We supply handling equipment to shops and warehouses, whose staff now stack and part empty half pallets by hand.
We need an electric, floor-level automatic pallet stacker and dispenser to take over that work.

1. Pallets: wooden, 800 x 600 mm, 142 mm high, from 10 kg each. The 600 mm sides have openings 98 mm high and about 400 mm long.
2. It lifts up to 15 pallets or 500 kg, with one more pallet on the floor below.
3. A pallet truck brings or fetches one pallet at a time from the front, across the 800 mm side, raised up to 40 mm. The floor of the bay stays clear.
4. Rate: 60 pallets an hour, stacking or dispensing.
5. A power cut or a wrong command must not drop the stack.
6. Nobody may get a hand under a moving stack through the open entrance. Safeguards are to be placed to ISO 13855.
7. The stack must not tip out at the front; allow for a push of 1,000 N. Staff must be able to clear a jam there with the drives off.
8. Space: 1,600 mm wide, 1,050 mm deep and 2,600 mm high at most. Mass: 400 kg at most. Floor anchors are M12.
9. Supply: 230 V single phase, 550 W when running. There is no compressed air.
10. It stands in dry, dusty halls of up to 30 °C. Drives and controls must be open to service without moving the machine.
11. We expect 150 a year, at a middle price.
12. Our trade is sheet metal and welding. We won't pay for moulds or press tools made for this product, and we can't machine large frames after welding.

---

**What the stack asks of the machine**

1. *Load.* Fifteen pallets weigh up to 500 x 9.8 = 4.9 kN. The bay is 840 mm wide, so a pallet may lie 20 mm off centre. With supports about 750 mm apart, one side then takes 0.527 of the load, or 2.6 kN. A stack that leans forward on the gate lies 46 mm off the middle of two fingers 232 mm apart, so one finger takes 70% of that: 1.8 kN.

2. *Height.* To part the stack I take the second pallet by its deck and raise it. Its underside must clear a 142 mm pallet carried 40 mm up. A lift of 300 mm brings it to 240 mm, which leaves 58 mm.

**Where to lift**

3. *From both sides.* Forks from the rear would have to reach about 350 mm under the pallet and draw back behind it. That makes 950 mm with the pallet, and leaves 100 mm of the allowed depth for mast and drive. They would also load the mast with 4.9 kN x 300 mm = 1.5 kNm. Short fingers in the side openings need a cabinet on each side, but the floor stays clear.

4. *Two electric screw actuators.* One motor with a cross shaft would keep both sides level by itself, but needs shafts, chains and a brake of our own. At 150 a year I buy two complete 24 V actuators, with load brakes and encoders, and let the controller keep them level. Each lifts 2.6 kN of stack and 0.2 kN of carriage: 2.8 kN, against 3.0 kN rated and 4.5 kN peak. Pins at both ends keep side load off the rod.

5. *Guides.* The stack bears up to 145 mm inboard of the actuator. Four stud rollers, in pairs 350 mm apart in height, take that couple: 2.6 x 145 / 350 = 1.1 kN a pair. They run in folded 5 mm S355MC channels; acetal pads take the play fore and aft. The channels can be set 2 mm either way on their bolts, because the carriage isn't machined after welding.

**How to hold a pallet and not let go**

6. *Straight fingers.* A hook that swings about a level pivot would turn under the stack, and its drive or latch would have to resist that. A finger that slides straight in carries the weight across its travel. Both fingers of a side are one fork of 15 mm S355. With 1.8 kN at the very tip, 81 mm from the front liner's middle, the slotted section sees 1,800 x 81 / 800 = 182 MPa, of 355, at the pawl's stop pin.

7. *Reach.* The stroke is 75 mm. The fingers lie 50 mm under a centred pallet, and 30 to 70 mm under one against a wall. The gripper actuator gives 400 N and moves only an empty fork of about 3 kg.

8. *Pawls.* Five 10 kg pallets put 245 N on a side. At a friction of 0.4 the deck holds a fork with about 100 N, so the drive, with 400 N, could pull it out. A pawl therefore lies in each finger. The deck presses its nose down 6 mm, and its tail rises in front of a steel bracket. The finger can then go back about 5 mm, whatever the controller commands.

**Guarding an entrance that stays open**

9. *Scanner.* The gap under the raised stack is 98 mm over a floor pallet and 240 mm without one. One or two low light beams leave part of it open. A light curtain would need a column of openings in both entry faces. I choose a laser scanner in the right cabinet, though it costs more: its upright fan covers the entrance from one window of 48 x 330 mm. It is never muted, so the drives stop while a truck is in the entrance.

10. *Pallet position.* One light beam crosses behind the pallet's middle and a second slants through the bay. Both free means empty, both cut means a pallet is home; with only one cut, nothing moves.

**Keeping sixteen pallets upright**

11. *Guides and gate.* Two tiers of folded guides stand on the cabinets and close the sides and rear. A full-width door would have to open for every truck. A narrow gate at the right front corner starts about 199 mm up, so a raised pallet passes below it. It swings 90 degrees for clearing jams, and its locking switch cuts the drives' power. A welded skid makes the leaf a closed section. A push of 1,000 N at the skid's free edge puts 1,000 x 108 / 87 = 1.2 kN on the switch's bolt.

**Power and cables**

12. *Control box.* A 40 A supply covers all four motors at their peak (2 x 15 + 2 x 3 = 36 A). Dust rules out a fan, so the gear sits in a sealed steel box of 0.59 m². About 40 W of loss gives 40 / (0.59 x 5.5) = 12 K, and the cabinet adds an estimated 4 K.

13. *Cable ways.* The left cabinet's cables cross inside the upper rear channel, clear of the floor. Each gripper cable hangs in a loop outside its carriage.

**Making**

- Cabinets, tops, rear wall and covers: S235 sheet, 2 or 3 mm, laser cut, bent where needed and powder coated. No special tools.
- Side guides, gate leaf, quadrant and channels: S355MC, which takes their tight bends. The model's parts list still calls them plain S355; it must name S355MC before steel is ordered.
- Carriages: 10 mm laser-cut plates and a sawn tube, welded. Roller seats are reamed before welding.
- Liners and slide pads: milled acetal, as a mould wouldn't pay.
- Loose fits absorb welding error: 12 mm cover holes for M6 screws, and slots for the gate's hinges.
- Bought: actuators, rollers, hinges, handles, sensors, scanner, switches, control box and gear.

**Assembly and service**

1. Weld and coat the cabinets, carriages, gate leaf and rear wall.
2. Fit liners, rollers, pads, fork, pawls and gripper actuator to each carriage.
3. Stand the carriage on the base plate, slide the channels over its rollers, set them and bolt them.
4. Pin in the lift actuator; fit sensors, scanner and the wired control box.
5. Join the cabinets with the rear wall on a flat floor, and pull the crossing cables.
6. Bolt on the lower guides, the upper guides and the gate.
7. Anchor the feet, set the scanner, teach the heights, hang the covers and test at full load.

The side covers open the way to the drives and the control box. The box stands in front of the right lift, which stays reachable beside it.

**Check against the brief**

- Pallet fit: met. A finger in the middle of the 98 mm opening has 41 mm below it and 35 mm over its pawl. Both fingers span 268 mm of the 400 mm, which leaves 20 mm at one end when the pallet lies 46 mm forward.
- 15 pallets or 500 kg: to be tested. The rated force leaves only 0.2 kN a side for friction and for a stack that leans to one side.
- Truck entry and clear floor: met. A pallet raised 40 mm passes about 17 mm under the gate, with 20 mm at each side, and nothing lies on the bay's floor.
- 60 an hour: to be tested. A cycle has 563 mm of lift at 28 mm/s and 150 mm of finger travel at 50 mm/s, together 23 s. The truck has 37 s. The lift actuators then run a third of the time, a duty that their supplier must confirm.
- Power cut: to be tested; wrong command: **missed**. Load brakes hold the lifts and pawls hold the fingers, but only the controller keeps both sides level. A safety controller with its own sensors must let the lifts run only with the sides level, or moving back to level, and both forks fully out or both back; the tolerance has to be worked out.
- Hands under a moving stack, and ISO 13855: **missed**; a quick hand can arrive before the stack stops. With an assumed 0.15 s to stop, 2,000 x 0.15 + 8 x (30 - 14) = 428 mm is needed. The fan lies 131 mm in front of the stack, or 85 mm if that leans on the gate. The short overrun, 28 x 0.15 = 4.2 mm, must be measured, but doesn't make up for that. A 14 mm light curtain must replace the scanner, on sheet side walls 260 mm in front of a leaning stack: 2,000 x 0.13 = 260 mm, so everything must stop within 0.13 s. The scanner takes 0.06 s of the assumed 0.15 s; a curtain that takes 0.02 s would bring it to 0.11 s, to be measured.
- 1,000 N at the front: **missed** at the left corner, to be tested at the right. I estimate 250 MPa in the gate's quadrant, of 355. Hinge and switch ratings need confirming, and only the right corner is held. A mirrored gate must hold the left one.
- Clearing jams with the drives off: **missed** under the full push. The switch draws its bolt with 60 N at most, and 1.2 kN at a friction of 0.2 holds it with 240 N, so a stack that leans hard on the gate may have to be pushed back first. A screw clamp on each gate must take that load off the bolt and let the leaf out slowly, while the other gate stays shut.
- Size: met; 1,460 x 935 x 2,358 mm over screws, feet and top bolts, of 1,600 x 1,050 x 2,600 mm, or about 1,030 mm deep with the curtain, as long as the 0.13 s is kept: each 0.01 s more adds 20 mm. A raised stack of 15 reaches 2,370 mm.
- Mass: about 340 kg, estimated, and some 25 kg more with the second gate and curtain, together 365 kg of the 400 kg allowed; to be weighed.
- Anchors: met; the feet have 14 mm holes for M12.
- Supply: 230 V and no air, met. Two lifts at 10 A take 480 W and the logic about 33 W, or some 43 W with the second lock, the curtain and the safety controller, so 550 W then leaves only 27 W for losses, where supplies of 94% would lose 33 W. But a full stack asks 5.3 kN of the lifts' 6.0 kN, so they should stay below 10 A. Starts briefly exceed 550 W, as two lifts at 15 A take 720 W; both to be measured. Does your limit count for starts? If so, the drivers' current limit must come down, and a full stack must still start.
- 30 °C hall: about 46 °C in the box, to be measured and held against the gear's ratings. Dust: the box and actuators are IP66, the box's cable entry and the scanner IP65; the light sensors, gate switch, stop button and keypad with its open board have no rating in the parts list yet, and need one.
- Service: met only where staff can stand at both sides, as the covers come off outward. Can you keep both free at every site?
- 150 a year without special moulds, press tools or machining of large frames: met.
- Price: not costed; whether it is a middle one must be worked out before release, with the curtain, safety controller, second gate and clamps included.

The model below has none of these changes yet. I won't release it without the curtain, the safety controller, the left gate and the clamps.

design.py (build123d, millimetres) builds the pieces and their assembly, and ends with product, the parts list, where each made piece names the folder of its shop programs. Its other words: bodies: what moves as one, the first standing still; joins: how the copies of a body hold; joints: a tree, each at 0 in the pose drawn; after: joints that move first; holds_by: the pair that keeps a setting, or hand, or load; loose: taken away before the rest moves; stops: copies that meet at the end of a range; loops: pins that close a linkage; couples: gears, screws, belts and cables; cables: drawn only; order: each copy with the way it comes from, and how far; show: about six seconds of the product at work; carries: the load of its use; yearly: how many are made in a year; spec: the ratings, loads, sizes and flows of such a product; drives: what moves each axis; tools: tool points with their payload. Part 1 of 4:

FILE: design.py
"""Electric floor-level pallet magazine: it stacks and dispenses 800 x 600 half pallets, 15 pallets or 500 kg."""

import math

from build123d import *


def sin(angle):
    return math.sin(math.radians(angle))


def cos(angle):
    return math.cos(math.radians(angle))


def tan(angle):
    return math.tan(math.radians(angle))


def turned(angle, x, y=0, about=(0, 0)):
    return about[0] + x * cos(angle) - y * sin(angle), about[1] + x * sin(angle) + y * cos(angle)


# Envelope, bay and pallet
WIDTH, OVERALL_LENGTH, OVERALL_HEIGHT = 1450, 935, 2350
BAY = 840
PALLET_W, PALLET_L, PALLET_H = 800, 600, 142  # half pallet 800 x 600; the gripper heights are taught to suit its height
PALLET_BOARD, PALLET_BLOCK, PALLET_DECK_BOARDS = 22, 100, 7
PALLETS, PAYLOAD = 16, 500  # one on the floor, and the fifteen that are lifted off it
LEAD = 0.5  # lead-in of bores that take a pin, stud or ring
CLEAR = {3: 3.4, 4: 4.5, 5: 5.5, 6: 6.6, 8: 9, 10: 11}  # clearance holes
CLINCH = {5: (6.4, 8.7, 2), 6: (8.7, 11, 4)}  # self-clinching nuts: hole, body, height
FLANGED = {5: (8, 5, 11.8), 6: (10, 6, 14.2), 8: (13, 8, 18), 10: (15, 9, 22)}  # DIN 6921 heads and DIN 6923 nuts: across flats, height, flange
WELD_NUT = {8: (13, 10, 22.5), 10: (16, 13, 26.5)}  # DIN 977: across flats, height, flange

# Cabinet: x runs outward from its inner wall, y from its front face, z from the floor
WALL, WALL_R = 3, 3
COVER_T = 2
DEPTH = (WIDTH - BAY) / 2 - COVER_T
LENGTH, HEIGHT = 760, 955
FLARE = 40  # entry face and guide flare, from the front face
ENTRY_X = 162
ENTRY_Y = ENTRY_X * tan(FLARE)
SHOULDER, SLOPE = 858, 45
CREST_X = DEPTH - (HEIGHT - SHOULDER) / tan(SLOPE)
INNER_SHOULDER, GUIDE_X = 898, 40
LIP = 40  # the frame that the cover lies on
TOE = 18
BASE_T = 6
FOOT_W, FOOT_T, FOOT_REACH, FOOT_R = 100, 6, 65, 10
FOOT_TOP = BASE_T + FOOT_T
FOOT_X = DEPTH - TOE - FOOT_W / 2
ANCHOR_D, ANCHOR_IN = 14, 28  # for M12 floor anchors
FOOT_PAD_D = 44  # takes each anchor's pull down to the floor
BEAM_SLOT, BEAM_SLOT_AT, BEAM_SLOT_Z = (22, 52), 37, (55, 115)
BEAM_Y, BEAM_Z = 25, (55, 130)  # the truck sensor, and the light beam across the entrance, which meets a pallet's deck along its whole length
# A safety laser scanner behind the right entry face spreads an upright fan over the whole entrance, and past the left cabinet's corner.
SCANNER_BODY, SCANNER_HEAD, SCANNER_FAN = (80, 42), (64, 44), 16  # across and high; the fan's place above the body
SCANNER_AT = (186, 40, FOOT_TOP + SCANNER_BODY[0] / 2)  # where its axis meets the fan; it lies on the foot bar, which sets the fan upright
SCANNER_TURN = 3  # the fan's far end is turned forward; shims under one pair of screws trim the angle
SCANNER_SCREWS, SCANNER_THREAD, SCANNER_SOCKET = (24, 56), 11, (0, -20)  # four M5 in its back; M12 in its base
SCANNER_HOLE = 6  # in its plate, with room for the weld's tolerance
SCANNER_WINDOW, SCANNER_WINDOW_AT, SCANNER_WINDOW_Z = (48, 6), 50, (20, 350)  # in the right entry face, for the fan and the beam; wide, corner
HOME_BEAM_Y, BEAM_HOLE = 703, 16  # a pallet's rear blocks cover this beam from the rear wall to 46 forward, as far as the gate allows
BAY_BEAM_Y, BAY_BEAM_Z, BAY_BEAM_SLOPE = 200, 135, 12  # it slants through the deck of a pallet that lies short or is held up on a truck
BAY_BEAM_ENDS = [BAY_BEAM_Z + k * BAY / 2 * tan(BAY_BEAM_SLOPE) for k in (-1, 1)]  # at the right and the left inner wall, under the raised stack
BAY_SENSOR, BAY_BRACKET = turned(-BAY_BEAM_SLOPE, 50), (22, 20)  # from where the beam meets the wall; the bracket's leg above that, and its end past the sensor
SENSOR_X, SENSOR_PLATE = 222, (36, 140, 3)
SENSOR_D, SENSOR_NOSE, SENSOR_TAIL = 18, 22, 28  # M18 x 1 barrel
EARTH_STUD, STUD_FLANGE = (240, 590), 16  # x and z on the rear face; the flange stays bare of paint
ISOLATOR, ISOLATOR_PITCH, GLAND = (240, 690), 48, (240, 790)  # on the rear face
GLAND_THREAD = 10
DUCT_HOLE, DUCT_D = (110, 905), 30  # cable way into the upper cross member

# Control face: u runs down the slope from the crest, v along the cabinet
KEYPAD, KEYPAD_AT = (100, 148, 1), (74, 166)
KEY, KEY_PITCH = (22, 32, 0.6), (29, 45)
STOP_AT, STOP_HOLE = (72, 46), 22.3
COLLAR_D, COLLAR_H, COLLAR_SEAT = 66, 10, 2
STOP_TRAVEL = 5
BOARD, BOARD_PITCH, BOARD_RISE = (64, 100, 1.6), (54, 90), 12  # keypad board
BOARD_HOLE, TAIL_HEADER, PLC_HEADER = 3.2, -22, 20
TAIL_SLOT, TAIL_AT = (4, 40), -42  # way for the keypad's tail

# Service cover
COVER_EDGE, COVER_Z, COVER_FOLD = 10, (10, 854), 16
COVER_SCREWS = [(y, z) for y in (22, LENGTH - 22) for z in (144, 730)] + [(y, 840) for y in (172, LENGTH - 172)]
COVER_HOLE, COVER_WASHER = 12, (18, 1.6)  # each screw may stand 3 off in any direction, as the welded cabinet needs; its washer hides the hole
HANDLES = [(LENGTH / 2 + k * 170, 670) for k in (-1, 1)]
HANDLE, HANDLE_BOW, HANDLE_CUT, HANDLE_DEEP = (120, 84, 4), 6, (104, 74), 26
COVER_STUD = (640, 560)  # earth stud inside
COVER_PINS, COVER_PIN_SLOT = [(y, 840) for y in (100, LENGTH - 100)], 10  # the cover hangs on these while its screws are out

# Guides: x and y from the corner where the flare meets the guide's wall, z from the tier's middle
GUIDE_T, GUIDE_R = 3, 3
TIER = (OVERALL_HEIGHT - HEIGHT) / 2
GUIDE_Y = (ENTRY_X - GUIDE_X) * tan(FLARE)
GUIDE_L = LENGTH - GUIDE_Y
FLARE_L, FLARE_LIP, RETURN_W = 141, 18, 110
FLANGE, FLANGE_FROM, FLANGE_MITRE = 50, 5, 3
FLARE_TAB, RETURN_TAB, RETURN_TAB_W = 133, (56, 108), 40
LOCK_TAB = 108  # on the lower right guide the flare's flange ends short of the switch's cable
GUIDE_BOLTS = [turned(-FLARE, 72, 31), *[(33, 58 + k * 277) for k in range(3)], (90, GUIDE_L - 24)]
CORNER_BOLT_X, CORNER_BOLT_Z = 72, TIER / 2 - 50
SIGHT_SLOT, SIGHT_SLOTS, SIGHT_PITCH, SIGHT_FIRST, SIGHT_Y = (4, 58), 8, 76, 55, GUIDE_L - 50
REAR_GUIDE_W, REAR_GUIDE_T, REAR_FLANGE = 1120, 2, 34
REAR_GUIDE_BOLTS, REAR_BOLT_OUT = (-480, -240, 0, 240, 480), 21

# Rear wall
REAR_W, MEMBER = 1200, (100, 60)
MEMBER_Z = (BASE_T + 4 + MEMBER[0] / 2, HEIGHT - MEMBER[0] / 2)
REAR_BOLTS = [(x, z) for x in (45, 140) for z in (160, 480, 800)]

# Gate: x and y from the hinges' axis
HINGE, HINGE_OFF, HINGE_HOLES, HINGE_AT = (38, 50, 6), 7, (28, 30), 11
HINGE_SLOT = (8, 12)  # in the leaf, under its nuts: the three hinges stand on three parts
HINGE_Z = (381, 1061, HEIGHT + 1.5 * TIER)
HINGE_XY = turned(-FLARE, HINGE_AT, -HINGE_OFF, (GUIDE_X, GUIDE_Y))
GATE_T, GATE_R, GATE_GAP, GATE_W, GATE_LIP = 3, 3, 9, 126, 25
GATE_KINK, KICK_L, KICK_ANGLE, KICK_W, KICK_R = 255, 62, 25, 100, 5
GATE_TOP_HOLES, GATE_TOP_DOWN = (-34, -106), 18
GATE_SWING = 90
SKID_X, SKID_H, SKID_T = (-108, -44), 14, 2  # the channel on the leaf's back that the pallets slide on, clear of all nuts
SKID_Z, SKID_RELIEF = (GATE_KINK, OVERALL_HEIGHT - 30), 3  # it ends in a ramp each way; the lower one continues the leaf's lead-in
QUADRANT_T, QUADRANT_BEND, QUADRANT_Z = 5, 7.5, 1092
QUADRANT_R, QUADRANT_BAND, QUADRANT_SHOULDER, QUADRANT_TAIL = 100, 74, 10, 32
QUADRANT_HEELS, QUADRANT_RELIEF = (-122, -10), 4  # its edge bears on the leaf from one heel to the other
QUADRANT_TAB, QUADRANT_SCREWS, QUADRANT_SCREW_DOWN = (36, 32), (-73, -91), 20
QUADRANT_NUT = (10, 5)  # square weld nuts DIN 928 M6, inside the skid
# At its inner heel the quadrant hooks behind the leaf, just over the middle hinge. 1000 N on the locked leaf puts 2.8 kN on the hook, 210 MPa, and 250 MPa in the band.
HOOK_STEM, HOOK_REACH, HOOK_DEEP, HOOK_PLAY = 16, 8, 9, 0.5
QUADRANT_PLAY = 2  # above and below it in the flare
LOCK, LOCK_LID, LOCK_PLUG, LOCK_Z = (30, 26, 68), 6, 36, QUADRANT_Z + QUADRANT_T + QUADRANT_PLAY + 0.5
LOCK_AT, LOCK_SCREW_Z = (83, HINGE_OFF + GUIDE_T + 16), (14, 54)  # the bolt, along and behind the flare
LOCK_BACK, LOCK_LID_SCREW_Z = HINGE_OFF + GUIDE_T - LOCK_AT[1], (15, 59)
LOCK_BOLT, LOCK_TRAVEL, LOCK_PLUNGER = 8, 12, (12, 17, 3)  # plunger: across, its seat's height, thick
LOCK_RING, LOCK_RING_PRESS = (10, 16), 0.05  # the coded ring that the bolt goes through: its bore and seat, and its interference
GATE_STOP_AT, GATE_STOP_WASHER = (93, HINGE_OFF + GUIDE_T + 4.25), (5.3, 10, 1)  # the screw whose head meets the flare's back
LOCK_CABLE_XY = turned(-FLARE, 122, 15, (GUIDE_X, GUIDE_Y))

# Lift: x as for the cabinet, y from the pallet's middle, z with the carriage at its lowest
MID_Y = LENGTH - PALLET_L / 2
STROKE = 300
POST_T, POST_R, POST_Y, POST_TAB = 6, 8, 211, 115
TENON, TENON_PLAY = (30, 2.5), 0.4  # long and deep; they place the posts in the inner wall, and are welded over flush
RAIL_X, RAIL_Y, RAIL_T, RAIL_R, RAIL_GAP, RAIL_LEG = 83, 198, 5, 7.5, 41, 39
RAIL_W = RAIL_GAP + 2 * RAIL_T
RAIL_BOLT_Y, RAIL_END = 174, 18
SLEEVE_D, SLEEVE_WALL, SLEEVE_HOLE = 20, 3, 20.25  # its bore lets each channel be set 2 either way on its M10 bolts
OVERTRAVEL = 4
ROLLER_D, ROLLER_W, ROLLER_STUD, ROLLER_SPACER = 40, 20, 18, (30, 8)  # stud roller KR 40 PP
ROLLER_SPACER_BORE, ROLLER_NUT = ROLLER_STUD + 0.5, (27, 15, 18.5)  # nut: across flats, hexagon, overall height
ROLLER_Z = (116, 466)
ROLLERS = [(RAIL_X + RAIL_T + RAIL_GAP - ROLLER_D / 2, ROLLER_Z[0]), (RAIL_X + RAIL_T + ROLLER_D / 2, ROLLER_Z[1])]  # each on the leg that its load presses
STOP_GAP = ROLLER_D / 2 + OVERTRAVEL + SLEEVE_D / 2
RAIL_BOLT_Z = (ROLLER_Z[0] - STOP_GAP, ROLLER_Z[1] + STROKE + STOP_GAP)
RAIL_MID, RAIL_PITCH = sum(RAIL_BOLT_Z) / 2, RAIL_BOLT_Z[1] - RAIL_BOLT_Z[0]
POST_L = 2 * (RAIL_MID - BASE_T)
SIDE_T, SIDE_Y, SIDE_X, SIDE_KNEE = 10, 146, (6, 135), 130  # carriage sides
SIDE_FOOT = BASE_T + OVERTRAVEL  # the carriage stands on its sides until its actuator is pinned
SIDE_WINDOWS = [(56, 220, 44, 160), (62, 365, 36, 70), (76, 525, 36, 50)]  # x, z, wide, high
PAD, PAD_SCREWS, PAD_GRIP = (28, 44, RAIL_Y - RAIL_T - SIDE_Y - SIDE_T - 0.5), 22, 24.8
PAD_R, PAD_LEAD = 3, 1
PAD_SLEEVE, PAD_COUNTERBORE = (6.2, 8, 25), 12  # the steel sleeves take the screws' squeeze
PADS = [(RAIL_X + RAIL_W / 2, ROLLER_Z[0] + 52), (RAIL_X + RAIL_W / 2, ROLLER_Z[1] - 52)]
TUBE = (60, 40, 4, 8)  # hollow section: wide, high, wall, corner
LUG_T, LUG_W, LUG_H, LUG_R, FORK = 8, 44, 34, 16, 29
PIN_D, PIN_PLAY, PIN_HEAD, PIN_END, PIN_LEAD = 12, 0.1, (18, 3), 3, 1
PIN_GRIP = FORK + 2 * LUG_T + 2.5  # room for two lugs as rolled, welded and coated
CLIP_GROOVE, CLIP_D, CLIP_T = 9, 18.5, 1.1  # E-clip DIN 6799
EYE_W, EYE_D = 28, 12.2  # both actuators' eyes
LIFT_X, LIFT_Z, LIFT_CLOSED = 75, BASE_T + LUG_H, 500
LIFT_ROD, LIFT_TUBE, LIFT_GEAR, LIFT_MOTOR = 28, 50, (72, 76, 22, 92), (66, 130)  # gearbox: offset, width, from, to
PLUG_L, PLUG_UP = 14, 25
TOP_BEAM_Z = LIFT_Z + LIFT_CLOSED + LUG_H + TUBE[1] / 2
LIFT_CABLE, LOOP_CABLE, CLIP_OFF, CLIP_FOOT = 9, 7, 12, 3  # the actuators' cables, and their clips
RAIL_CLIP = (180, RAIL_PITCH / 2 - 24)  # the channel's clip is clear of the rollers' track
BEAM_CLIP_Y = 54  # either way from the beam's middle
CLIP_SPACER, BEAM_SPACER, RAIL_SPACER = (5.3, 10), 60, 32  # they stand the clips off, so that the gripper's loop hangs 30 clear of the carriage's side

# Gripper: as for the lift, with the fingers drawn back
# The fingers slide straight into the pallet's opening of 98, with 41 to spare below and 35 over their pawls. The stack bears across their travel, so it can't move them or load their drive.
FINGER_T, FINGER_W, FINGER_Y, FINGER_R = 15, 36, 116, 6  # they enter a pallet that lies 67 forward, and the gate allows 46
FINGER_TOP, FINGER_TIP = 60, 5
BASE_CLIPS = [(LIFT_X + LIFT_GEAR[0] + CLIP_OFF, y) for y in (-FINGER_Y, -190)]  # they hold the lift actuator's cable down under the finger, and on the left under the home beam
FINGER_LOAD = 25  # from the tip to where the deck bears
FINGER_SLOT = (FINGER_W + 10, 34, 378)  # wide, from, to
LINER_WINDOW, LINER_WALL, LINER_R, LINER_RELIEF = (FINGER_W + 2, FINGER_T + 1.5), 4, 3, 4
LINER = (LINER_WINDOW[0] + 2 * LINER_WALL, LINER_WINDOW[1] + 2 * LINER_WALL)
LINER_EAR, LINER_EAR_T, LINER_SCREWS, LINER_PLAY = 33, 4, [(-11, -26), (11, -26)], 0.4  # from the window's middle
LINER_RELIEF_AT = (LINER_WINDOW[0] / 2 - 1.3, LINER_WINDOW[1] / 2 - 1.3)
LINER_Z = FINGER_TOP - FINGER_T + LINER_WINDOW[1] / 2
BRIDGE_T, BRIDGE_Z = 10, (16, 94)  # it joins the carriage's sides, and bears the fingers at the wall
BRACKET_X, BRACKET_Y, BRACKET_Z, BRACKET_R = 120, 86, (33, 90), 6  # they hold the fingers' tails down
LINER_X = (SIDE_X[0] + BRIDGE_T, BRACKET_X + BRIDGE_T)
GRIP_LUG_R, GRIP_LUG_H, GRIP_LUG_HOLE = 13, 15, 12.2
GRIP_PIN, GRIP_Y = (LINER_X[0] + GRIP_LUG_H, FINGER_TOP + GRIP_LUG_H), 66  # beside the lift actuator
GRIP_CLOSED, GRIP_STROKE, GRIP_FORCE, GRIP_SPEED = 175, 75, (400, 600), 50  # force: rated and peak
GRIP_ROD, GRIP_TUBE, GRIP_GEAR, GRIP_MOTOR = 20, 32, (40, 44, 18, 48), (38, 80)
YOKE_X, YOKE_W = GRIP_PIN[0] + GRIP_CLOSED + GRIP_STROKE, 28  # it passes behind the lift actuator

# A pawl lies in each finger. Any deck that rests on the finger presses its nose down, with 1 N, and its tail rises 12 in front of the bracket:
# the finger can't be drawn back, whatever its drive does
PAWL_X, PAWL_Z, PAWL_T, PAWL_H, PAWL_R, PAWL_SLOT = 65, FINGER_TOP - FINGER_T / 2, 10, 13, 3, 11
PAWL_NOSE, PAWL_RISE, PAWL_TILT = 58, 6, 7  # from the pivot; over the finger's top; from stop to stop
PAWL_TAIL = BRACKET_X + GRIP_STROKE - PAWL_X - 4  # it ends 4 short of the bracket when the fingers are out
PAWL_PIN, PAWL_HOLES, PAWL_STOP = (5, 32), (5.3, 7.5), 20  # spring pins ISO 8752: the pivot, and the stop in the larger hole
PAWL_PINS = [(PAWL_X, PAWL_Z), turned(PAWL_TILT / 2, PAWL_STOP, 0, (PAWL_X, PAWL_Z))]
PAWL_WAY = (14, 11)  # for the nose, through the liner and the bridge: wide, and high over the finger

# Cable way: two studs under the control face each carry two clips, which keep the cables that cross the right cabinet above its lift
CLIP_STUD, CLIP_STUD_U, CLIP_STUD_PITCH = (5, 16, 6.5), 52, 260  # weld stud ISO 13918 PT: thread, long, flange; about the lift's middle
BUNDLE_CLIP, MAINS_CLIP, STUD_CLIP_HOLE = (19, 23.5), (14, 21), 7  # bore, and how far that lies from the stud; the hole goes over the stud's flange

# Control box, in front of the right lift: x along the cabinet and y up from the middle of its back, z outward
BOX, BOX_AT, BOX_WALL, BOX_R, BOX_SKIRT = (200, 700, 170), (105, 156, 465), 1.5, 5, 10  # sheet steel, which carries the heat out
BOX_POST, BOX_SCREWS = (10, 14), [(x, y) for x in (-94, 94) for y in (-342, 0, 342)]  # the lid's nuts
BOX_FIXING = (80, 676)  # four screws through its back, beyond the plate's ends
TAB, TAB_R, TAB_Y = (30, 6), 8, 222  # the two bars that carry it
MAINS_GLAND, EARTH_GLAND = (70, 144), (20, 130)  # x and z on its top
BOX_STUD, LID_STUD = (0, 60), (50, 230)  # its own earth studs: x and z under its top, x and y in its lid
ENTRY, ENTRY_AT, ENTRY_LIP = (172, 54), 128, 3  # the sealed way for the 24 V cables in its floor
PANEL, PANEL_RISE, PANEL_BOSS, PANEL_SCREWS = (176, 656, 2), 9, 12, (150, 640)
PANEL_HOLE = 6  # for M5, with room for the pitch of the bought box's welded bosses
PLATE_STUD = (0, 316)  # the electrical plate's own earth
DIN_RAIL, DIN_L, DIN_Y, DIN_SCREWS = (35, 7.5, 1), 176, (240, 100, -20, -140, -260), (-65, 65)  # EN 60715 top-hat rail
DEVICE_Z, DEVICE_STEP, DEVICE_LEDGE = PANEL_RISE + PANEL[2] + DIN_RAIL[1], 0.72, 14  # the terminals' ledge
SUPPLY, LOGIC_SUPPLY, BREAKER = (96, 125, 130, 8), (35, 90, 84, 4), (36, 85, 68, 2)  # wide, high, deep, terminals in a row
CONTACTOR, FUSES, TERMINALS, DRIVER = (45, 78, 80, 4), (32, 70, 55, 4), (42, 56, 48, 7), (41, 90, 66, 4)
PLC, SAFETY_RELAY, BEAM_MONITOR, END_CLAMP = (120, 100, 72, 16), (22.5, 100, 75, 4), (35, 100, 75, 5), (6, 46, 28)
GEAR = {  # size, place of its left side, rail; the large supply has 46 of air above, 38 below, 18 and 28 at its sides and 20 to the lid
    "Power supply-1": (SUPPLY, -80, 0), "Breaker-1": (BREAKER, 44, 0),
    "Contactor-1": (CONTACTOR, -80, 1), "Contactor-2": (CONTACTOR, -30, 1), "Logic supply-1": (LOGIC_SUPPLY, 45, 1),
    "Safety relay-1": (SAFETY_RELAY, -80, 2), "Motor driver-1": (DRIVER, -50, 2), "Motor driver-3": (DRIVER, -1, 2), "Fuse block-1": (FUSES, 48, 2),
    "Motor driver-2": (DRIVER, -80, 3), "Motor driver-4": (DRIVER, -29, 3), "Terminal row-1": (TERMINALS, 38, 3),
    "Beam monitor-1": (BEAM_MONITOR, -80, 4), "PLC-1": (PLC, -40, 4)}
END_CLAMPS = [*[(x, rail) for rail in range(len(DIN_Y)) for x in (-86, 80)], (16, 0), (32, 3)]  # also inside the large supply and the terminal row
FIELD = {  # the cables that come in through the floor: diameter, terminal, z
    "right lift": (9, ("Motor driver-1", -4), 124), "right gripper": (7, ("Motor driver-2", -4), 132),
    "left lift": (9, ("Motor driver-3", -1), 126), "left gripper": (7, ("Motor driver-4", -1), 106),
    "stop button": (5, ("Safety relay-1", -4), 146), "gate switch": (4, ("Safety relay-1", -3), 120), "keypad": (6, ("PLC-1", -15), 142),
    "scanner": (5, ("Beam monitor-1", -4), 134), "sensor 2": (4.5, ("Beam monitor-1", -1), 136), "sensor 3": (4.5, ("PLC-1", -13), 144),
    "sensor 4": (4.5, ("PLC-1", -14), 122), "sensor 5": (4.5, ("Beam monitor-1", -5), 106), "sensor 6": (4.5, ("PLC-1", -12), 130),
    "sensor 7": (4.5, ("PLC-1", -11), 128), "sensor 8": (4.5, ("PLC-1", -16), 132)}


def terminal(device, number):
    """Counted across the device: in its upper row, or if negative in its lower one."""
    (wide, high, deep, ways), left, rail = GEAR[device]
    return left + wide * (abs(number) - 0.5) / ways, DIN_Y[rail] + math.copysign((high - DEVICE_LEDGE) / 2, number), DEVICE_Z + DEVICE_STEP * deep


LOW = (Align.CENTER, Align.CENTER, Align.MIN)
HIGH = (Align.CENTER, Align.CENTER, Align.MAX)
FRONT = Plane.XZ  # sketches in x and z
ENTRY_FACE = Plane((ENTRY_X, 0, 0), x_dir=(cos(FLARE), -sin(FLARE), 0), z_dir=(-sin(FLARE), -cos(FLARE), 0))
FLARE_FACE = Plane((0, 0, 0), x_dir=ENTRY_FACE.x_dir, z_dir=ENTRY_FACE.z_dir)
BAY_FACE = Plane((BAY_SENSOR[0], 0, BAY_SENSOR[1]), x_dir=(0, 1, 0), z_dir=(BAY_SENSOR[0], 0, BAY_SENSOR[1]))
SCANNER_BACK = Plane((SCANNER_BODY[0] / 2, 0, -SCANNER_FAN - SCANNER_BODY[1] / 2), x_dir=(0, 0, -1), z_dir=(1, 0, 0))
CONTROL_FACE = Plane((CREST_X, 0, HEIGHT), x_dir=(cos(SLOPE), 0, -sin(SLOPE)), z_dir=(sin(SLOPE), 0, cos(SLOPE)))


def folded(points, t, r):
    """Section of a sheet, t thick and bent with r inside, that lies to the right of the line through points."""
    line = [Vector(*p) for p in points]
    ways = [(b - a).normalized() for a, b in zip(line, line[1:])]
    right = [Vector(w.Y, -w.X) for w in ways]
    back = [p + (a + b) * (t / (1 + a.dot(b))) for p, a, b in zip(line, right[:1] + right, right + right[-1:])]
    with BuildSketch() as section:
        Polygon(*back, *line[::-1], align=None)
        for k in range(1, len(line) - 1):
            outer, inner = (line[k], back[k]) if ways[k - 1].cross(ways[k]).Z < 0 else (back[k], line[k])
            fillet(section.vertices().sort_by_distance(inner)[0], r)
            fillet(section.vertices().sort_by_distance(outer)[0], r + t)
    return section.sketch


def flange(start, out, length, width, t, r):
    """A flange that is folded toward out from the lower edge of an upright sheet."""
    plane = Plane(start, x_dir=(*out, 0), z_dir=(out[1], -out[0], 0))
    return Solid.extrude(plane * folded([(width, 0), (0, 0), (0, r + t + 1)], t, r).face(), plane.z_dir * length)


def bore(d, t):
    """A fitted bore with a lead-in on both faces of a plate that lies about z = 0."""
    with BuildPart() as tool:
        with BuildSketch(FRONT):
            Polygon((0, 0), (d / 2, 0), (d / 2, t / 2 - LEAD), (d / 2 + LEAD, t / 2), (0, t / 2), align=None)
            mirror(about=Plane.XZ)
        revolve(axis=Axis.Z)
    return tool.part


# ---- Cabinets

def cabinet_wall(right):
    bend = WALL + WALL_R
    wall_top, lip_top = INNER_SHOULDER - 2, SHOULDER - 0.5  # the gaps take the top's welds
    outer_corner = [(CREST_X, HEIGHT), (DEPTH - bend, SHOULDER + bend), (DEPTH - bend, lip_top), (DEPTH + 1, lip_top), (DEPTH + 1, HEIGHT)]
    entry_l = ENTRY_X / cos(FLARE)
    with BuildPart() as wall:
        extrude(folded([(DEPTH, LIP), (DEPTH, 0), (ENTRY_X, 0), (0, ENTRY_Y), (0, LENGTH), (DEPTH, LENGTH), (DEPTH, LENGTH - LIP)], WALL, WALL_R), amount=HEIGHT, dir=(0, 0, 1))
        with BuildSketch(FRONT):
            Polygon(*outer_corner, align=None)
            Rectangle(DEPTH - TOE + 0.5, BASE_T, align=Align.MIN)  # it stands on the base plate, but for its toes
            with Locations((FOOT_X, 0)):
                Rectangle(FOOT_W + 1, FOOT_TOP, align=(Align.CENTER, Align.MIN))
        extrude(amount=-LENGTH, mode=Mode.SUBTRACT)
        with BuildSketch(FRONT.offset(-ENTRY_Y)):
            Polygon((-1, wall_top), (bend, wall_top), (bend, INNER_SHOULDER + 8), (GUIDE_X, HEIGHT), (-1, HEIGHT), align=None)
        extrude(amount=-LENGTH, mode=Mode.SUBTRACT)
        with BuildSketch(ENTRY_FACE):
            Polygon((-entry_l - 5, wall_top), (4 - entry_l, wall_top), (GUIDE_X / cos(FLARE) - entry_l, HEIGHT), (-entry_l - 5, HEIGHT), align=None)
            if right:
                with Locations((-SCANNER_WINDOW_AT, sum(SCANNER_WINDOW_Z) / 2)):
                    RectangleRounded(SCANNER_WINDOW[0], SCANNER_WINDOW_Z[1] - SCANNER_WINDOW_Z[0], SCANNER_WINDOW[1])
                with Locations(((GUIDE_X - ENTRY_X) / cos(FLARE) + HINGE_AT + HINGE_HOLES[0], HINGE_Z[0])), GridLocations(0, HINGE_HOLES[1], 1, 2):
                    Circle(CLINCH[6][0] / 2)
            else:
                with Locations(*[(-BEAM_SLOT_AT, z) for z in BEAM_SLOT_Z]):
                    SlotOverall(BEAM_SLOT[1], BEAM_SLOT[0], rotation=90)
        extrude(amount=-2 * WALL, mode=Mode.SUBTRACT)
        with BuildSketch(Plane.YZ):
            with Locations((MID_Y, (FINGER_SLOT[1] + FINGER_SLOT[2]) / 2)), GridLocations(2 * FINGER_Y, 0, 2, 1):
                RectangleRounded(FINGER_SLOT[0], FINGER_SLOT[2] - FINGER_SLOT[1], 4)
            with Locations((MID_Y, RAIL_MID)), GridLocations(2 * POST_Y - POST_T, RAIL_PITCH, 2, 2):
                Rectangle(POST_T + TENON_PLAY, TENON[0] + TENON_PLAY)
            with Locations((HOME_BEAM_Y, BEAM_Z[0]), (BAY_BEAM_Y, BAY_BEAM_ENDS[0 if right else 1])):
                Circle(BEAM_HOLE / 2)
        extrude(amount=WALL, mode=Mode.SUBTRACT)
        with Locations(Plane.YZ.offset(DEPTH)), Locations(*[s for s in COVER_SCREWS if s[1] < SHOULDER - LIP]):
            Hole(CLINCH[6][0] / 2, WALL)
        with BuildSketch(FRONT.offset(-LENGTH)):
            with Locations(*REAR_BOLTS):
                Circle(CLEAR[10] / 2)
            with Locations(DUCT_HOLE):
                Circle(DUCT_D / 2)
            if right:
                with Locations(GLAND):
                    Circle(10.25)  # for an M20 gland
                with Locations(ISOLATOR):
                    Circle(6)
                    with GridLocations(ISOLATOR_PITCH, ISOLATOR_PITCH, 2, 2):
                        Circle(CLEAR[4] / 2)
        extrude(amount=WALL, mode=Mode.SUBTRACT)
        if not right:
            mirror(about=Plane.YZ, mode=Mode.REPLACE)
    return wall.part


def make_right_wall():
    return cabinet_wall(True)


def make_left_wall():
    return cabinet_wall(False)


def cabinet_top(right):
    lean = math.degrees(math.atan2(HEIGHT - INNER_SHOULDER, GUIDE_X))
    setback = (WALL + WALL_R) * tan(lean / 2)
    ridge = [(0, INNER_SHOULDER), (GUIDE_X, HEIGHT), (CREST_X, HEIGHT)]
    inside = lambda x: (x, (ENTRY_X - x) * tan(FLARE) + WALL / cos(FLARE))  # the entry face's back
    bend_y = inside(GUIDE_X - setback * cos(lean))[1]
    with BuildPart() as top:
        extrude(FRONT.offset(-WALL) * folded([*ridge, turned(-SLOPE, -3, 0, (DEPTH, SHOULDER))], WALL, WALL_R), amount=LENGTH - 2 * WALL, dir=(0, 1, 0))
        extrude(FRONT.offset(-LIP - 1) * folded([turned(-SLOPE, -20, 0, (DEPTH, SHOULDER)), (DEPTH, SHOULDER), (DEPTH, SHOULDER - LIP + 2)], WALL, WALL_R), amount=LENGTH - 2 * LIP - 2, dir=(0, 1, 0))
        with BuildSketch(Plane.XY.offset(HEIGHT)):
            Polygon((-1, 0), (ENTRY_X + 6, 0), (ENTRY_X + 6, WALL), inside(ENTRY_X - 3), inside(GUIDE_X + 10), (GUIDE_X + setback, bend_y), (-1, bend_y), align=None)
        extrude(amount=-HEIGHT, mode=Mode.SUBTRACT)
        with BuildSketch(Plane((0, 0, INNER_SHOULDER), x_dir=(cos(lean), 0, sin(lean)), z_dir=(-sin(lean), 0, cos(lean)))):
            Polygon((0, bend_y), (GUIDE_X / cos(lean) - setback, bend_y), inside(0), align=None)
        extrude(amount=-WALL, mode=Mode.SUBTRACT)
        with Locations((GUIDE_X, GUIDE_Y, HEIGHT)), Locations(*GUIDE_BOLTS):
            Hole(CLEAR[8] / 2, WALL)
        with Locations(Plane.YZ.offset(DEPTH)), Locations(*[s for s in COVER_SCREWS if s[1] > SHOULDER - LIP]):
            Hole(CLINCH[6][0] / 2, WALL)
        with BuildSketch(Plane.YZ.offset(DEPTH)):
            with Locations(*COVER_PINS):
                SlotOverall(COVER_PIN_SLOT, CLEAR[6])
        extrude(amount=-WALL, mode=Mode.SUBTRACT)
        if right:
            with Locations((*LOCK_CABLE_XY, HEIGHT)):
                Hole(6.25, WALL)  # for an M12 gland
            with BuildSketch(CONTROL_FACE):
                with Locations(STOP_AT):
                    Circle(STOP_HOLE / 2)
                with Locations(KEYPAD_AT):
                    with GridLocations(*BOARD_PITCH, 2, 2):
                        Circle(2.1)  # for clinched standoffs, under the keypad
                    with Locations((TAIL_AT, 0)):
                        SlotOverall(TAIL_SLOT[1], TAIL_SLOT[0], rotation=90)
            extrude(amount=-WALL, mode=Mode.SUBTRACT)
        else:
            mirror(about=Plane.YZ, mode=Mode.REPLACE)
    return top.part


def make_right_top():
    return cabinet_top(True)


def make_left_top():
    return cabinet_top(False)


def make_base_plate():
    """It lies on the floor under the lift."""
    with BuildPart() as base:
        Box(FOOT_X, 2 * POST_Y + 90, BASE_T, align=(Align.MIN, Align.CENTER, Align.MIN))
        with Locations(*[(*at, BASE_T) for at in BASE_CLIPS]):
            Hole(2.5)  # M5
    return base.part


def make_foot_bar():
    """It runs through the cabinet, over the base plate; its ends are the feet."""
    with BuildPart() as bar:
        with BuildSketch():
            RectangleRounded(FOOT_W, OVERALL_LENGTH, FOOT_R)
            with GridLocations(0, OVERALL_LENGTH - 2 * ANCHOR_IN, 1, 2):
                Circle(ANCHOR_D / 2, mode=Mode.SUBTRACT)
        extrude(amount=FOOT_T)
    return bar.part


def make_foot_pad():
    with BuildPart() as pad:
        Cylinder(FOOT_PAD_D / 2, BASE_T, align=LOW)
        Hole(ANCHOR_D / 2)
    return pad.part


def make_rail_post():
    """A rib on the inner wall with a tab for each end of the channel; alike at both ends."""
    with BuildPart() as post:
        with Locations((WALL, 0, 0)):
            Box(RAIL_X - WALL - POST_T - POST_R, POST_T, POST_L, align=(Align.MIN, Align.MAX, Align.CENTER))
        with Locations(*[(WALL, 0, k * RAIL_PITCH / 2) for k in (-1, 1)]):
            Box(TENON[1], POST_T, TENON[0], align=(Align.MAX, Align.MAX, Align.CENTER))
        for z in (-POST_L / 2, POST_L / 2 - POST_TAB):
            extrude(Plane.XY.offset(z) * folded([(WALL, 0), (RAIL_X, 0), (RAIL_X, RAIL_Y - RAIL_LEG - POST_Y)], POST_T, POST_R), amount=POST_TAB, dir=(0, 0, 1))
        with Locations(Plane.YZ.offset(RAIL_X)), Locations((RAIL_BOLT_Y - POST_Y, 0)), GridLocations(0, RAIL_PITCH, 1, 2):
            Hole(CLEAR[10] / 2, POST_T)
    return post.part


def make_lug():
    with BuildPart() as lug:
        with BuildSketch():
            Circle(LUG_R)
            Polygon((-LUG_R, 0), (-LUG_W / 2, -LUG_H), (LUG_W / 2, -LUG_H), (LUG_R, 0), align=None)
        extrude(amount=LUG_T / 2, both=True)
        add(bore(PIN_D, LUG_T), mode=Mode.SUBTRACT)
    return lug.part


def make_sensor_plate():
    with BuildPart() as plate:
        with BuildSketch() as face:
            Rectangle(*SENSOR_PLATE[:2], align=(Align.CENTER, Align.MIN))
            fillet(face.vertices().group_by(Axis.Y)[-1], 6)
            with Locations(*[(0, z - FOOT_TOP) for z in BEAM_Z]):
                Circle(SENSOR_D / 2 + 0.25, mode=Mode.SUBTRACT)
        extrude(amount=SENSOR_PLATE[2])
    return plate.part


def make_scanner_plate():
    """It stands on the right foot bar; the origin lies amid the scanner's screws."""
    across, high = SCANNER_BODY
    with BuildPart() as plate:
        with BuildSketch() as face:
            Rectangle(high, across)
            fillet(face.vertices().group_by(Axis.Y)[-1], 6)
            with GridLocations(*SCANNER_SCREWS, 2, 2):
                Circle(SCANNER_HOLE / 2, mode=Mode.SUBTRACT)
        extrude(amount=SENSOR_PLATE[2])
    return plate.part


def make_bay_bracket():
    """x as for the cabinet, z from where the slanting beam meets the inner wall; turned over, it serves on the left."""
    (leg, past), (wide, _, t) = BAY_BRACKET, SENSOR_PLATE
    up = lambda length: turned(-BAY_BEAM_SLOPE, 0, length, BAY_SENSOR)
    with BuildPart() as bracket:
        extrude(FRONT * folded([(WALL, leg), up((leg - BAY_SENSOR[1]) / cos(BAY_BEAM_SLOPE)), up(-past)], t, t), amount=wide / 2, both=True)
        with Locations(BAY_FACE):
            Hole(SENSOR_D / 2 + 0.25, t)
    return bracket.part


def make_plate_tab():
    """A bar from the inner wall round to the entry face; x and y as for the cabinet."""
    high, t = TAB
    end = (ENTRY_X - BOX_AT[0] + t) * tan(FLARE) + WALL / cos(FLARE)
    with BuildPart() as tab:
        extrude(folded([(WALL, TAB_Y), (BOX_AT[0], TAB_Y), (BOX_AT[0], end)], t, TAB_R), amount=high / 2, both=True)
        with Locations(Plane.YZ.offset(BOX_AT[0])), Locations((BOX_AT[1], 0)), GridLocations(BOX_FIXING[0], 0, 2, 1):
            Hole(3, t)  # M6
    return tab.part


def make_cover():
    """x along the cabinet from its middle, y up from the floor, z outward."""
    bend = 2 * COVER_T
    with BuildPart() as cover:
        with BuildSketch():
            with Locations((0, (COVER_Z[0] + bend + COVER_Z[1]) / 2)):
                RectangleRounded(LENGTH - 2 * COVER_EDGE, COVER_Z[1] - COVER_Z[0] - bend, 3)
            with Locations((-LENGTH / 2, 0)):
                with Locations(*COVER_SCREWS):
                    Circle(COVER_HOLE / 2, mode=Mode.SUBTRACT)
                with Locations(*COVER_PINS):
                    Circle(3, mode=Mode.SUBTRACT)  # for flush clinched M6 studs
                with Locations(*HANDLES):
                    RectangleRounded(*HANDLE_CUT, 4, mode=Mode.SUBTRACT)
        extrude(amount=COVER_T)
        edge = folded([(COVER_Z[0], COVER_T - COVER_FOLD), (COVER_Z[0], COVER_T), (COVER_Z[0] + 2 * bend, COVER_T)], COVER_T, COVER_T)
        extrude(Plane.YZ * edge, amount=LENGTH / 2 - LIP - 5, both=True)  # stiffens the free lower edge
    return cover.part


# ---- Rear wall and guides

def make_rear_wall():
    with BuildPart() as wall:
        with BuildSketch():
            with Locations((0, (BASE_T + HEIGHT) / 2)):
                RectangleRounded(REAR_W, HEIGHT - BASE_T, 2)
            for side in (1, -1):
                with Locations(*[(side * (BAY / 2 + x), z) for x, z in REAR_BOLTS]):
                    Circle(CLEAR[10] / 2, mode=Mode.SUBTRACT)
                with Locations((side * (BAY / 2 + DUCT_HOLE[0]), DUCT_HOLE[1])):
                    Circle(DUCT_D / 2 + 7, mode=Mode.SUBTRACT)  # clears the cabinet's grommet
        extrude(amount=-WALL)
    return wall.part


def cross_member(upper):
    high, deep = MEMBER
    with BuildPart() as member:
        extrude(Plane.YZ * folded([(0, high / 2), (deep, high / 2), (deep, -high / 2), (0, -high / 2)], WALL, WALL_R), amount=REAR_W / 2, both=True)
        if upper:
            with Locations(*[(x, REAR_BOLT_OUT - WALL, high / 2) for x in REAR_GUIDE_BOLTS]):
                Hole(CLEAR[8] / 2, WALL)
    return member.part


def make_upper_member():
    return cross_member(True)


def make_lower_member():
    return cross_member(False)


def side_guide(gate):
    foot, body = -TIER / 2, TIER / 2 - GUIDE_T - GUIDE_R
    with BuildPart() as guide:
        plan = folded([turned(-FLARE, FLARE_L, FLARE_LIP), turned(-FLARE, FLARE_L), (0, 0), (0, GUIDE_L), (RETURN_W, GUIDE_L)], GUIDE_T, GUIDE_R)
        extrude(plan, amount=body, dir=(0, 0, -1))
        add(flange((0, GUIDE_L - 8, foot), (1, 0), GUIDE_L - 8 - FLANGE_FROM, FLANGE, GUIDE_T, GUIDE_R))
        add(flange((*turned(-FLARE, FLANGE_FROM), foot), turned(-FLARE, 0, 1), (LOCK_TAB if gate else FLARE_TAB) - FLANGE_FROM, FLANGE, GUIDE_T, GUIDE_R))
        with Locations(Pos(0, 0, foot) * Rot(0, 0, (90 - FLARE) / 2)):  # the two flanges meet in a mitre
            Box(2 * FLANGE, FLANGE_MITRE, GUIDE_T, align=(Align.MIN, Align.CENTER, Align.MIN), mode=Mode.SUBTRACT)
        add(flange((RETURN_TAB[1], GUIDE_L, foot), (0, -1), RETURN_TAB[1] - RETURN_TAB[0], RETURN_TAB_W, GUIDE_T, GUIDE_R))
        with Locations((0, 0, foot)), Locations(*GUIDE_BOLTS):
            Hole(CLEAR[8] / 2, GUIDE_T)
        with Locations(FRONT.offset(-GUIDE_L)), Locations((CORNER_BOLT_X, -CORNER_BOLT_Z)):
            Hole(CLEAR[8] / 2, GUIDE_T)
        mirror(about=Plane.XY)
        with BuildSketch(Plane.YZ):
            with Locations(*[(SIGHT_Y, foot + SIGHT_FIRST + k * SIGHT_PITCH) for k in range(SIGHT_SLOTS)]):
                SlotOverall(SIGHT_SLOT[1], SIGHT_SLOT[0], rotation=90)
        extrude(amount=GUIDE_T, mode=Mode.SUBTRACT)
        level = HEIGHT + TIER / 2
        with BuildSketch(FLARE_FACE):
            with Locations((HINGE_AT + HINGE_HOLES[0], HINGE_Z[1] - level if gate else 0)), GridLocations(0, HINGE_HOLES[1], 1, 2):
                Circle(CLEAR[6] / 2)
            if gate:
                with Locations((HINGE_AT + (QUADRANT_R + QUADRANT_BAND) / 2 - 0.3, QUADRANT_Z + QUADRANT_T / 2 - level)):
                    RectangleRounded(QUADRANT_R - QUADRANT_BAND + 3, QUADRANT_T + 2 * QUADRANT_PLAY, 1)
                with Locations(*[(HINGE_AT + LOCK_AT[0], LOCK_Z + z - level) for z in LOCK_SCREW_Z]):
                    Circle(CLEAR[4] / 2)
        extrude(amount=-GUIDE_T, mode=Mode.SUBTRACT)
    return guide.part


def make_side_guide():
    """The upper right guide; turned over, it serves both tiers on the left."""
    return side_guide(False)


def make_lock_guide():
    """The lower right guide, with the way for the quadrant and the holes for the gate's switch."""
    return side_guide(True)


def make_rear_guide():
    half, t = REAR_GUIDE_W / 2, REAR_GUIDE_T
    with BuildPart() as guide:
        extrude(folded([(half, REAR_FLANGE), (half, 0), (-half, 0), (-half, REAR_FLANGE)], t, t), amount=TIER / 2 - 2 * t, dir=(0, 0, -1))
        add(flange((3 * t - half, 0, -TIER / 2), (0, 1), 2 * (half - 3 * t), REAR_FLANGE, t, t))
        with Locations(*[(x, REAR_BOLT_OUT, -TIER / 2) for x in REAR_GUIDE_BOLTS]):
            Hole(CLEAR[8] / 2, t)
        with Locations(FRONT), Locations((0, -CORNER_BOLT_Z)), GridLocations(BAY + 2 * (GUIDE_X + CORNER_BOLT_X), 0, 2, 1):
            Hole(CLEAR[8] / 2, t)
        mirror(about=Plane.XY)
    return guide.part


# ---- Gate

def make_gate_leaf():
    back = HINGE_OFF + GATE_T
    setback = (GATE_T + GATE_R) * tan(KICK_ANGLE / 2)
    with BuildPart() as gate:
        plan = folded([turned(FLARE, -GATE_LIP, 0, (-GATE_W, back)), (-GATE_W, back), (-GATE_GAP, back)], GATE_T, GATE_R)
        extrude(Plane.XY.offset(GATE_KINK + setback) * plan, amount=OVERALL_HEIGHT - GATE_KINK - setback, dir=(0, 0, 1))
        kick = folded([(back, GATE_KINK + 10), (back, GATE_KINK), turned(-KICK_ANGLE, 0, -KICK_L, (back, GATE_KINK))], GATE_T, GATE_R)
        extrude(Plane.YZ.offset(5 - GATE_W) * kick, amount=KICK_W, dir=(1, 0, 0))  # leads a rising pallet in behind the gate
        fillet(gate.edges().filter_by(lambda edge: edge.length < KICK_R).sort_by(Axis.Z)[:2], KICK_R)
        with BuildSketch(FRONT.offset(-HINGE_OFF)):
            with Locations(*[(-HINGE_HOLES[0], z) for z in HINGE_Z]), GridLocations(0, HINGE_HOLES[1], 1, 2):
                SlotOverall(HINGE_SLOT[1], HINGE_SLOT[0], rotation=90)
            with Locations(*[(x, OVERALL_HEIGHT - GATE_TOP_DOWN) for x in GATE_TOP_HOLES]):
                Circle(CLEAR[6] / 2)
            with Locations(*[(x, QUADRANT_Z + QUADRANT_T - QUADRANT_SCREW_DOWN) for x in QUADRANT_SCREWS]):
                Circle(CLEAR[6] / 2)
            with Locations((QUADRANT_HEELS[1], QUADRANT_Z + QUADRANT_T / 2)):  # the notch for the quadrant's hook
                RectangleRounded(2 * (HOOK_STEM + 2), QUADRANT_T + 2 * HOOK_PLAY, 1)
        extrude(amount=-GATE_T, mode=Mode.SUBTRACT)
    return gate.part

def make_gate_skid():
    """x and y as for the gate, z from its middle. With the leaf it makes a closed section, which doesn't twist under a leaning stack."""
    (left, right), back, t = SKID_X, HINGE_OFF + GATE_T, SKID_T
    face, middle = back + SKID_H, (left + right) / 2
    knee = (SKID_Z[1] - SKID_Z[0]) / 2 - SKID_H / tan(KICK_ANGLE)
    root = knee - 5 * t
    with BuildPart() as skid:
        toe = turned(FLARE, (t * cos(FLARE) - SKID_H) / sin(FLARE), 0, (left, face))  # this leg slants like the leaf's lip, and leads a pallet in from the side
        extrude(folded([toe, (left, face), (right, face), (right, back)], t, t), amount=root - SKID_RELIEF, dir=(0, 0, -1))
        with Locations((middle, face, 0)):
            Box(right - left - 4 * t, t, root, align=(Align.CENTER, Align.MAX, Align.MAX))
        ramp = folded([(face, -root), (face, -knee), turned(-KICK_ANGLE, 0, (t * cos(KICK_ANGLE) - SKID_H) / sin(KICK_ANGLE), (face, -knee))], t, t)
        extrude(Plane.YZ.offset(middle) * ramp, amount=(right - left) / 2, both=True)
        mirror(about=Plane.XY)
    return skid.part


def make_gate_quadrant():
    """It runs through the flare: its shoulder stops the open gate, and the ring in its hole takes the switch's bolt."""
    root, middle = HINGE_OFF - QUADRANT_T - QUADRANT_BEND, sum(QUADRANT_SCREWS) / 2
    on_flare = lambda r: turned(-FLARE - GATE_SWING, math.sqrt(r * r - HINGE_OFF ** 2), HINGE_OFF)
    tail, (outer, inner) = QUADRANT_TAIL - FLARE, QUADRANT_HEELS
    tangent = turned(180 + math.degrees(math.acos(QUADRANT_R / -outer)), QUADRANT_R)
    throat = GATE_T + HOOK_PLAY
    with BuildPart() as quadrant:
        with BuildSketch() as face:
            with BuildLine():
                ThreePointArc(tangent, turned(-90, QUADRANT_R), turned(tail, QUADRANT_R))
                Line(turned(tail, QUADRANT_R), turned(tail, QUADRANT_BAND))
                ThreePointArc(turned(tail, QUADRANT_BAND), turned(-90, QUADRANT_BAND), on_flare(QUADRANT_BAND))
                Polyline(on_flare(QUADRANT_BAND), on_flare(QUADRANT_BAND - QUADRANT_SHOULDER), (inner, 0), (inner, HINGE_OFF), (outer, HINGE_OFF), (outer, 0), tangent)
            make_face()
            with Locations((inner, HINGE_OFF)):  # the hook
                Rectangle(HOOK_STEM + HOOK_REACH, throat + HOOK_DEEP, align=(Align.MAX, Align.MIN))
            with Locations((inner - HOOK_STEM, HINGE_OFF)):
                RectangleRounded(2 * HOOK_REACH, throat, 1, align=(Align.MAX, Align.MIN), mode=Mode.SUBTRACT)
            fillet(face.vertices().group_by(Axis.Y)[-1], 2)
            with Locations((middle, root)):
                Rectangle(QUADRANT_TAB[0] + 2 * QUADRANT_RELIEF, HINGE_OFF - root, align=(Align.CENTER, Align.MIN), mode=Mode.SUBTRACT)
        extrude(amount=QUADRANT_T)
        tab = folded([(root - 0.01, QUADRANT_T), (HINGE_OFF, QUADRANT_T), (HINGE_OFF, QUADRANT_T - QUADRANT_TAB[1])], QUADRANT_T, QUADRANT_BEND)
        extrude(Plane.YZ.offset(middle) * tab, amount=QUADRANT_TAB[0] / 2, both=True)
        with Locations((*turned(-FLARE, *LOCK_AT), QUADRANT_T / 2)):
            add(bore(LOCK_RING[1], QUADRANT_T), mode=Mode.SUBTRACT)
        with Locations(turned(-FLARE, *GATE_STOP_AT)):
            Hole(2.5, QUADRANT_T)  # M5
        with Locations(FRONT.offset(-HINGE_OFF)), Locations(*[(x, QUADRANT_T - QUADRANT_SCREW_DOWN) for x in QUADRANT_SCREWS]):
            Hole(CLEAR[6] / 2, QUADRANT_T)
    return quadrant.part


# ---- Lift and gripper

def make_guide_channel():
    with BuildPart() as channel:
        extrude(folded([(0, -RAIL_LEG), (0, 0), (RAIL_W, 0), (RAIL_W, -RAIL_LEG)], RAIL_T, RAIL_R), amount=RAIL_PITCH / 2 + RAIL_END, both=True)
        with Locations(Plane.YZ), Locations((RAIL_BOLT_Y - RAIL_Y, 0)), GridLocations(0, RAIL_PITCH, 1, 2):
            Hole(SLEEVE_HOLE / 2)
        with Locations(Plane.YZ.offset(RAIL_W)), Locations((RAIL_CLIP[0] - RAIL_Y, 0)), GridLocations(0, 2 * RAIL_CLIP[1], 1, 2):
            Hole(2.5, RAIL_T)  # M5
    return channel.part


def make_stop_sleeve():
    """Welded through both of the channel's legs, it takes the bolt's squeeze and is the rollers' hard stop."""
    with BuildPart() as sleeve:
        Cylinder(SLEEVE_D / 2, RAIL_W, align=LOW)
        Hole(SLEEVE_D / 2 - SLEEVE_WALL)
    return sleeve.part


def make_carriage_side():
    """x as for the cabinet, y up."""
    (inner, outer), top = SIDE_X, TOP_BEAM_Z + TUBE[1] / 2 + 8
    with BuildPart() as side:
        with BuildSketch() as face:
            Polygon((inner, SIDE_FOOT), (outer, SIDE_FOOT), (outer, top), (LIFT_X - TUBE[0] / 2 - 12, top), (inner, SIDE_KNEE), align=None)
            fillet(face.vertices().group_by(Axis.Y)[-1], 10)
            fillet(face.vertices().group_by(Axis.Y)[0], 4)
            for x, z, wide, high in SIDE_WINDOWS:
                with Locations((x, z)):
                    RectangleRounded(wide, high, 12, mode=Mode.SUBTRACT)
        extrude(amount=SIDE_T / 2, both=True)
        with Locations(*ROLLERS):
            add(bore(ROLLER_STUD, SIDE_T), mode=Mode.SUBTRACT)
        with Locations(*PADS), GridLocations(0, PAD_SCREWS, 1, 2):
            Hole(3)  # M6
    return side.part


def make_carriage_beam():
    wide, high, wall, corner = TUBE
    with BuildPart() as beam:
        with BuildSketch():
            RectangleRounded(wide, high, corner)
            RectangleRounded(wide - 2 * wall, high - 2 * wall, corner - wall, mode=Mode.SUBTRACT)
        extrude(amount=SIDE_Y, both=True)
        with Locations(Plane.YZ.offset(wide / 2)), GridLocations(0, 2 * BEAM_CLIP_Y, 1, 2):
            Hole(2.5, wall)  # M5, for the cable clips; they vent the tube while it is welded
    return beam.part


def make_slide_pad():
    with BuildPart() as pad:
        with BuildSketch():
            RectangleRounded(*PAD[:2], PAD_R)
        extrude(amount=PAD[2])
        chamfer(pad.edges().group_by(Axis.Z)[-1], PAD_LEAD)
        with Locations((0, 0, PAD[2])), GridLocations(0, PAD_SCREWS, 1, 2):
            CounterBoreHole(PAD_SLEEVE[1] / 2 + 0.05, PAD_COUNTERBORE / 2, PAD[2] - PAD_GRIP)
    return pad.part


def make_roller_spacer():
    with BuildPart() as spacer:
        Cylinder(ROLLER_SPACER[0] / 2, ROLLER_SPACER[1], align=LOW)
        chamfer(spacer.edges().filter_by(GeomType.CIRCLE), LEAD)
        Hole(ROLLER_SPACER_BORE / 2)
    return spacer.part


def make_finger():
    """Both fingers of one side, cut in one piece with their yoke; x and y as for the lift."""
    back = YOKE_X + YOKE_W / 2
    with BuildPart() as finger:
        with BuildSketch() as face:
            with Locations((FINGER_TIP, 0)):
                Rectangle(back - FINGER_TIP, 2 * FINGER_Y + FINGER_W, align=(Align.MIN, Align.CENTER))
                Rectangle(back - YOKE_W - FINGER_TIP, 2 * FINGER_Y - FINGER_W, align=(Align.MIN, Align.CENTER), mode=Mode.SUBTRACT)
            fillet(face.vertices(), FINGER_R)
            with GridLocations(0, 2 * FINGER_Y, 1, 2):  # the pawls' slots, open at the tips
                SlotCenterToCenter(2 * (PAWL_X + PAWL_TAIL + 1), PAWL_SLOT, mode=Mode.SUBTRACT)
        extrude(amount=-FINGER_T)
        with Locations(FRONT), Locations(*[(x, z - FINGER_TOP) for x, z in PAWL_PINS]):
            Hole(PAWL_PIN[0] / 2)
    return finger.part


def make_finger_pawl():
    """At rest, about its pivot: x toward the tail, y up. The tail's end stands upright when it is raised."""
    half, crest = PAWL_H / 2, FINGER_T / 2 + PAWL_RISE
    with BuildPart() as pawl:
        with BuildSketch() as face:
            Polygon((-PAWL_NOSE, crest), (-PAWL_NOSE, crest - PAWL_H), (0, -half), (PAWL_TAIL - PAWL_H * tan(PAWL_TILT), -half), (PAWL_TAIL, half), (0, half), align=None)
            fillet(face.vertices().group_by(Axis.X)[0], PAWL_R)
            for x, d in zip((0, PAWL_STOP), PAWL_HOLES):
                with Locations((x, 0)):
                    Circle(d / 2, mode=Mode.SUBTRACT)
        extrude(amount=PAWL_T / 2, both=True)
    return pawl.part


def liner_seat(turn):
    """The window and the two M5 holes for a liner."""
    with BuildSketch() as seat:
        RectangleRounded(LINER[0] + LINER_PLAY, LINER[1] + LINER_PLAY, LINER_R)
        with Locations(*[turned(turn, *at) for at in LINER_SCREWS]):
            Circle(2.5)
    return seat.sketch


def make_finger_bridge():
    """x along the cabinet, y up."""
    seat = liner_seat(0)
    with BuildPart() as bridge:
        with BuildSketch():
            with Locations((0, BRIDGE_Z[0])):
                Rectangle(2 * SIDE_Y, BRIDGE_Z[1] - BRIDGE_Z[0], align=(Align.CENTER, Align.MIN))
            with Locations((0, LINER_Z)), GridLocations(2 * FINGER_Y, 0, 2, 1):
                add(seat, mode=Mode.SUBTRACT)
            with Locations((0, FINGER_TOP)), GridLocations(2 * FINGER_Y, 0, 2, 1):
                RectangleRounded(*PAWL_WAY, 2, align=(Align.CENTER, Align.MIN), mode=Mode.SUBTRACT)
        extrude(amount=BRIDGE_T / 2, both=True)
    return bridge.part


def make_finger_bracket():
    """x along the cabinet, y up; a driver passes under it to the bridge's screws."""
    seat = liner_seat(180)
    with BuildPart() as bracket:
        with BuildSketch() as face:
            with Locations((BRACKET_Y, BRACKET_Z[0])):
                Rectangle(SIDE_Y - BRACKET_Y, BRACKET_Z[1] - BRACKET_Z[0], align=Align.MIN)
            fillet(face.vertices().group_by(Axis.X)[0], BRACKET_R)
            with Locations((FINGER_Y, LINER_Z)):
                add(seat, mode=Mode.SUBTRACT)
        extrude(amount=BRIDGE_T / 2, both=True)
    return bracket.part


def make_finger_liner():
    """It lines a window of the bridge or a bracket: the steel bears the load, and the screws in its ear only keep it in."""
    with BuildPart() as liner:
        with BuildSketch():
            with Locations((0, LINER[1] / 2)):
                RectangleRounded(LINER[0], LINER[1] / 2 + LINER_EAR, LINER_R, align=(Align.CENTER, Align.MAX))
        extrude(amount=LINER_EAR_T)
        with BuildSketch():
            RectangleRounded(*LINER, LINER_R)
        extrude(amount=-BRIDGE_T)
        chamfer(liner.edges().group_by(Axis.Z)[0], LEAD)
        with BuildSketch():
            Rectangle(*LINER_WINDOW)
            Rectangle(PAWL_WAY[0], LINER[1], align=(Align.CENTER, Align.MIN))  # in the side that never bears the stack
            with GridLocations(2 * LINER_RELIEF_AT[0], 2 * LINER_RELIEF_AT[1], 2, 2):
                Circle(LINER_RELIEF / 2)  # clears the finger's square edges
            with Locations(*LINER_SCREWS):
                Circle(CLEAR[5] / 2)
        extrude(amount=BRIDGE_T, both=True, mode=Mode.SUBTRACT)
    return liner.part


def make_gripper_lug():
    with BuildPart() as lug:
        with BuildSketch():
            Circle(GRIP_LUG_R)
            Rectangle(2 * GRIP_LUG_R, GRIP_LUG_H, align=(Align.CENTER, Align.MAX))
        extrude(amount=LUG_T / 2, both=True)
        add(bore(GRIP_LUG_HOLE, LUG_T), mode=Mode.SUBTRACT)
    return lug.part


def make_clevis_pin():
    with BuildPart() as pin:
        Cylinder((PIN_D - PIN_PLAY) / 2, PIN_GRIP + CLIP_T + PIN_END, align=HIGH)
        chamfer(pin.edges().group_by(Axis.Z)[0], PIN_LEAD)
        Cylinder(PIN_HEAD[0] / 2, PIN_HEAD[1], align=LOW)
        with BuildSketch(Plane.XY.offset(-PIN_GRIP)):
            Circle(PIN_D)
            Circle(CLIP_GROOVE / 2, mode=Mode.SUBTRACT)
        extrude(amount=-CLIP_T - 0.1, mode=Mode.SUBTRACT)
    return pin.part


# ---- Electrical plate and board

def make_electrical_plate():
    with BuildPart() as plate:
        with BuildSketch():
            RectangleRounded(*PANEL[:2], 4)
            with GridLocations(*PANEL_SCREWS, 2, 2):
                Circle(PANEL_HOLE / 2, mode=Mode.SUBTRACT)
            with Locations(*[(x, y) for y in DIN_Y for x in DIN_SCREWS]):
                Circle(CLINCH[5][0] / 2, mode=Mode.SUBTRACT)
            with Locations(PLATE_STUD):
                Circle(3, mode=Mode.SUBTRACT)  # for a clinched M6 stud
        extrude(amount=PANEL[2])
    return plate.part


def make_keypad_board():
    with BuildPart() as board:
        with BuildSketch():
            Rectangle(*BOARD[:2])
            with GridLocations(*BOARD_PITCH, 2, 2):
                Circle(BOARD_HOLE / 2, mode=Mode.SUBTRACT)
        extrude(amount=BOARD[2])
    return board.part
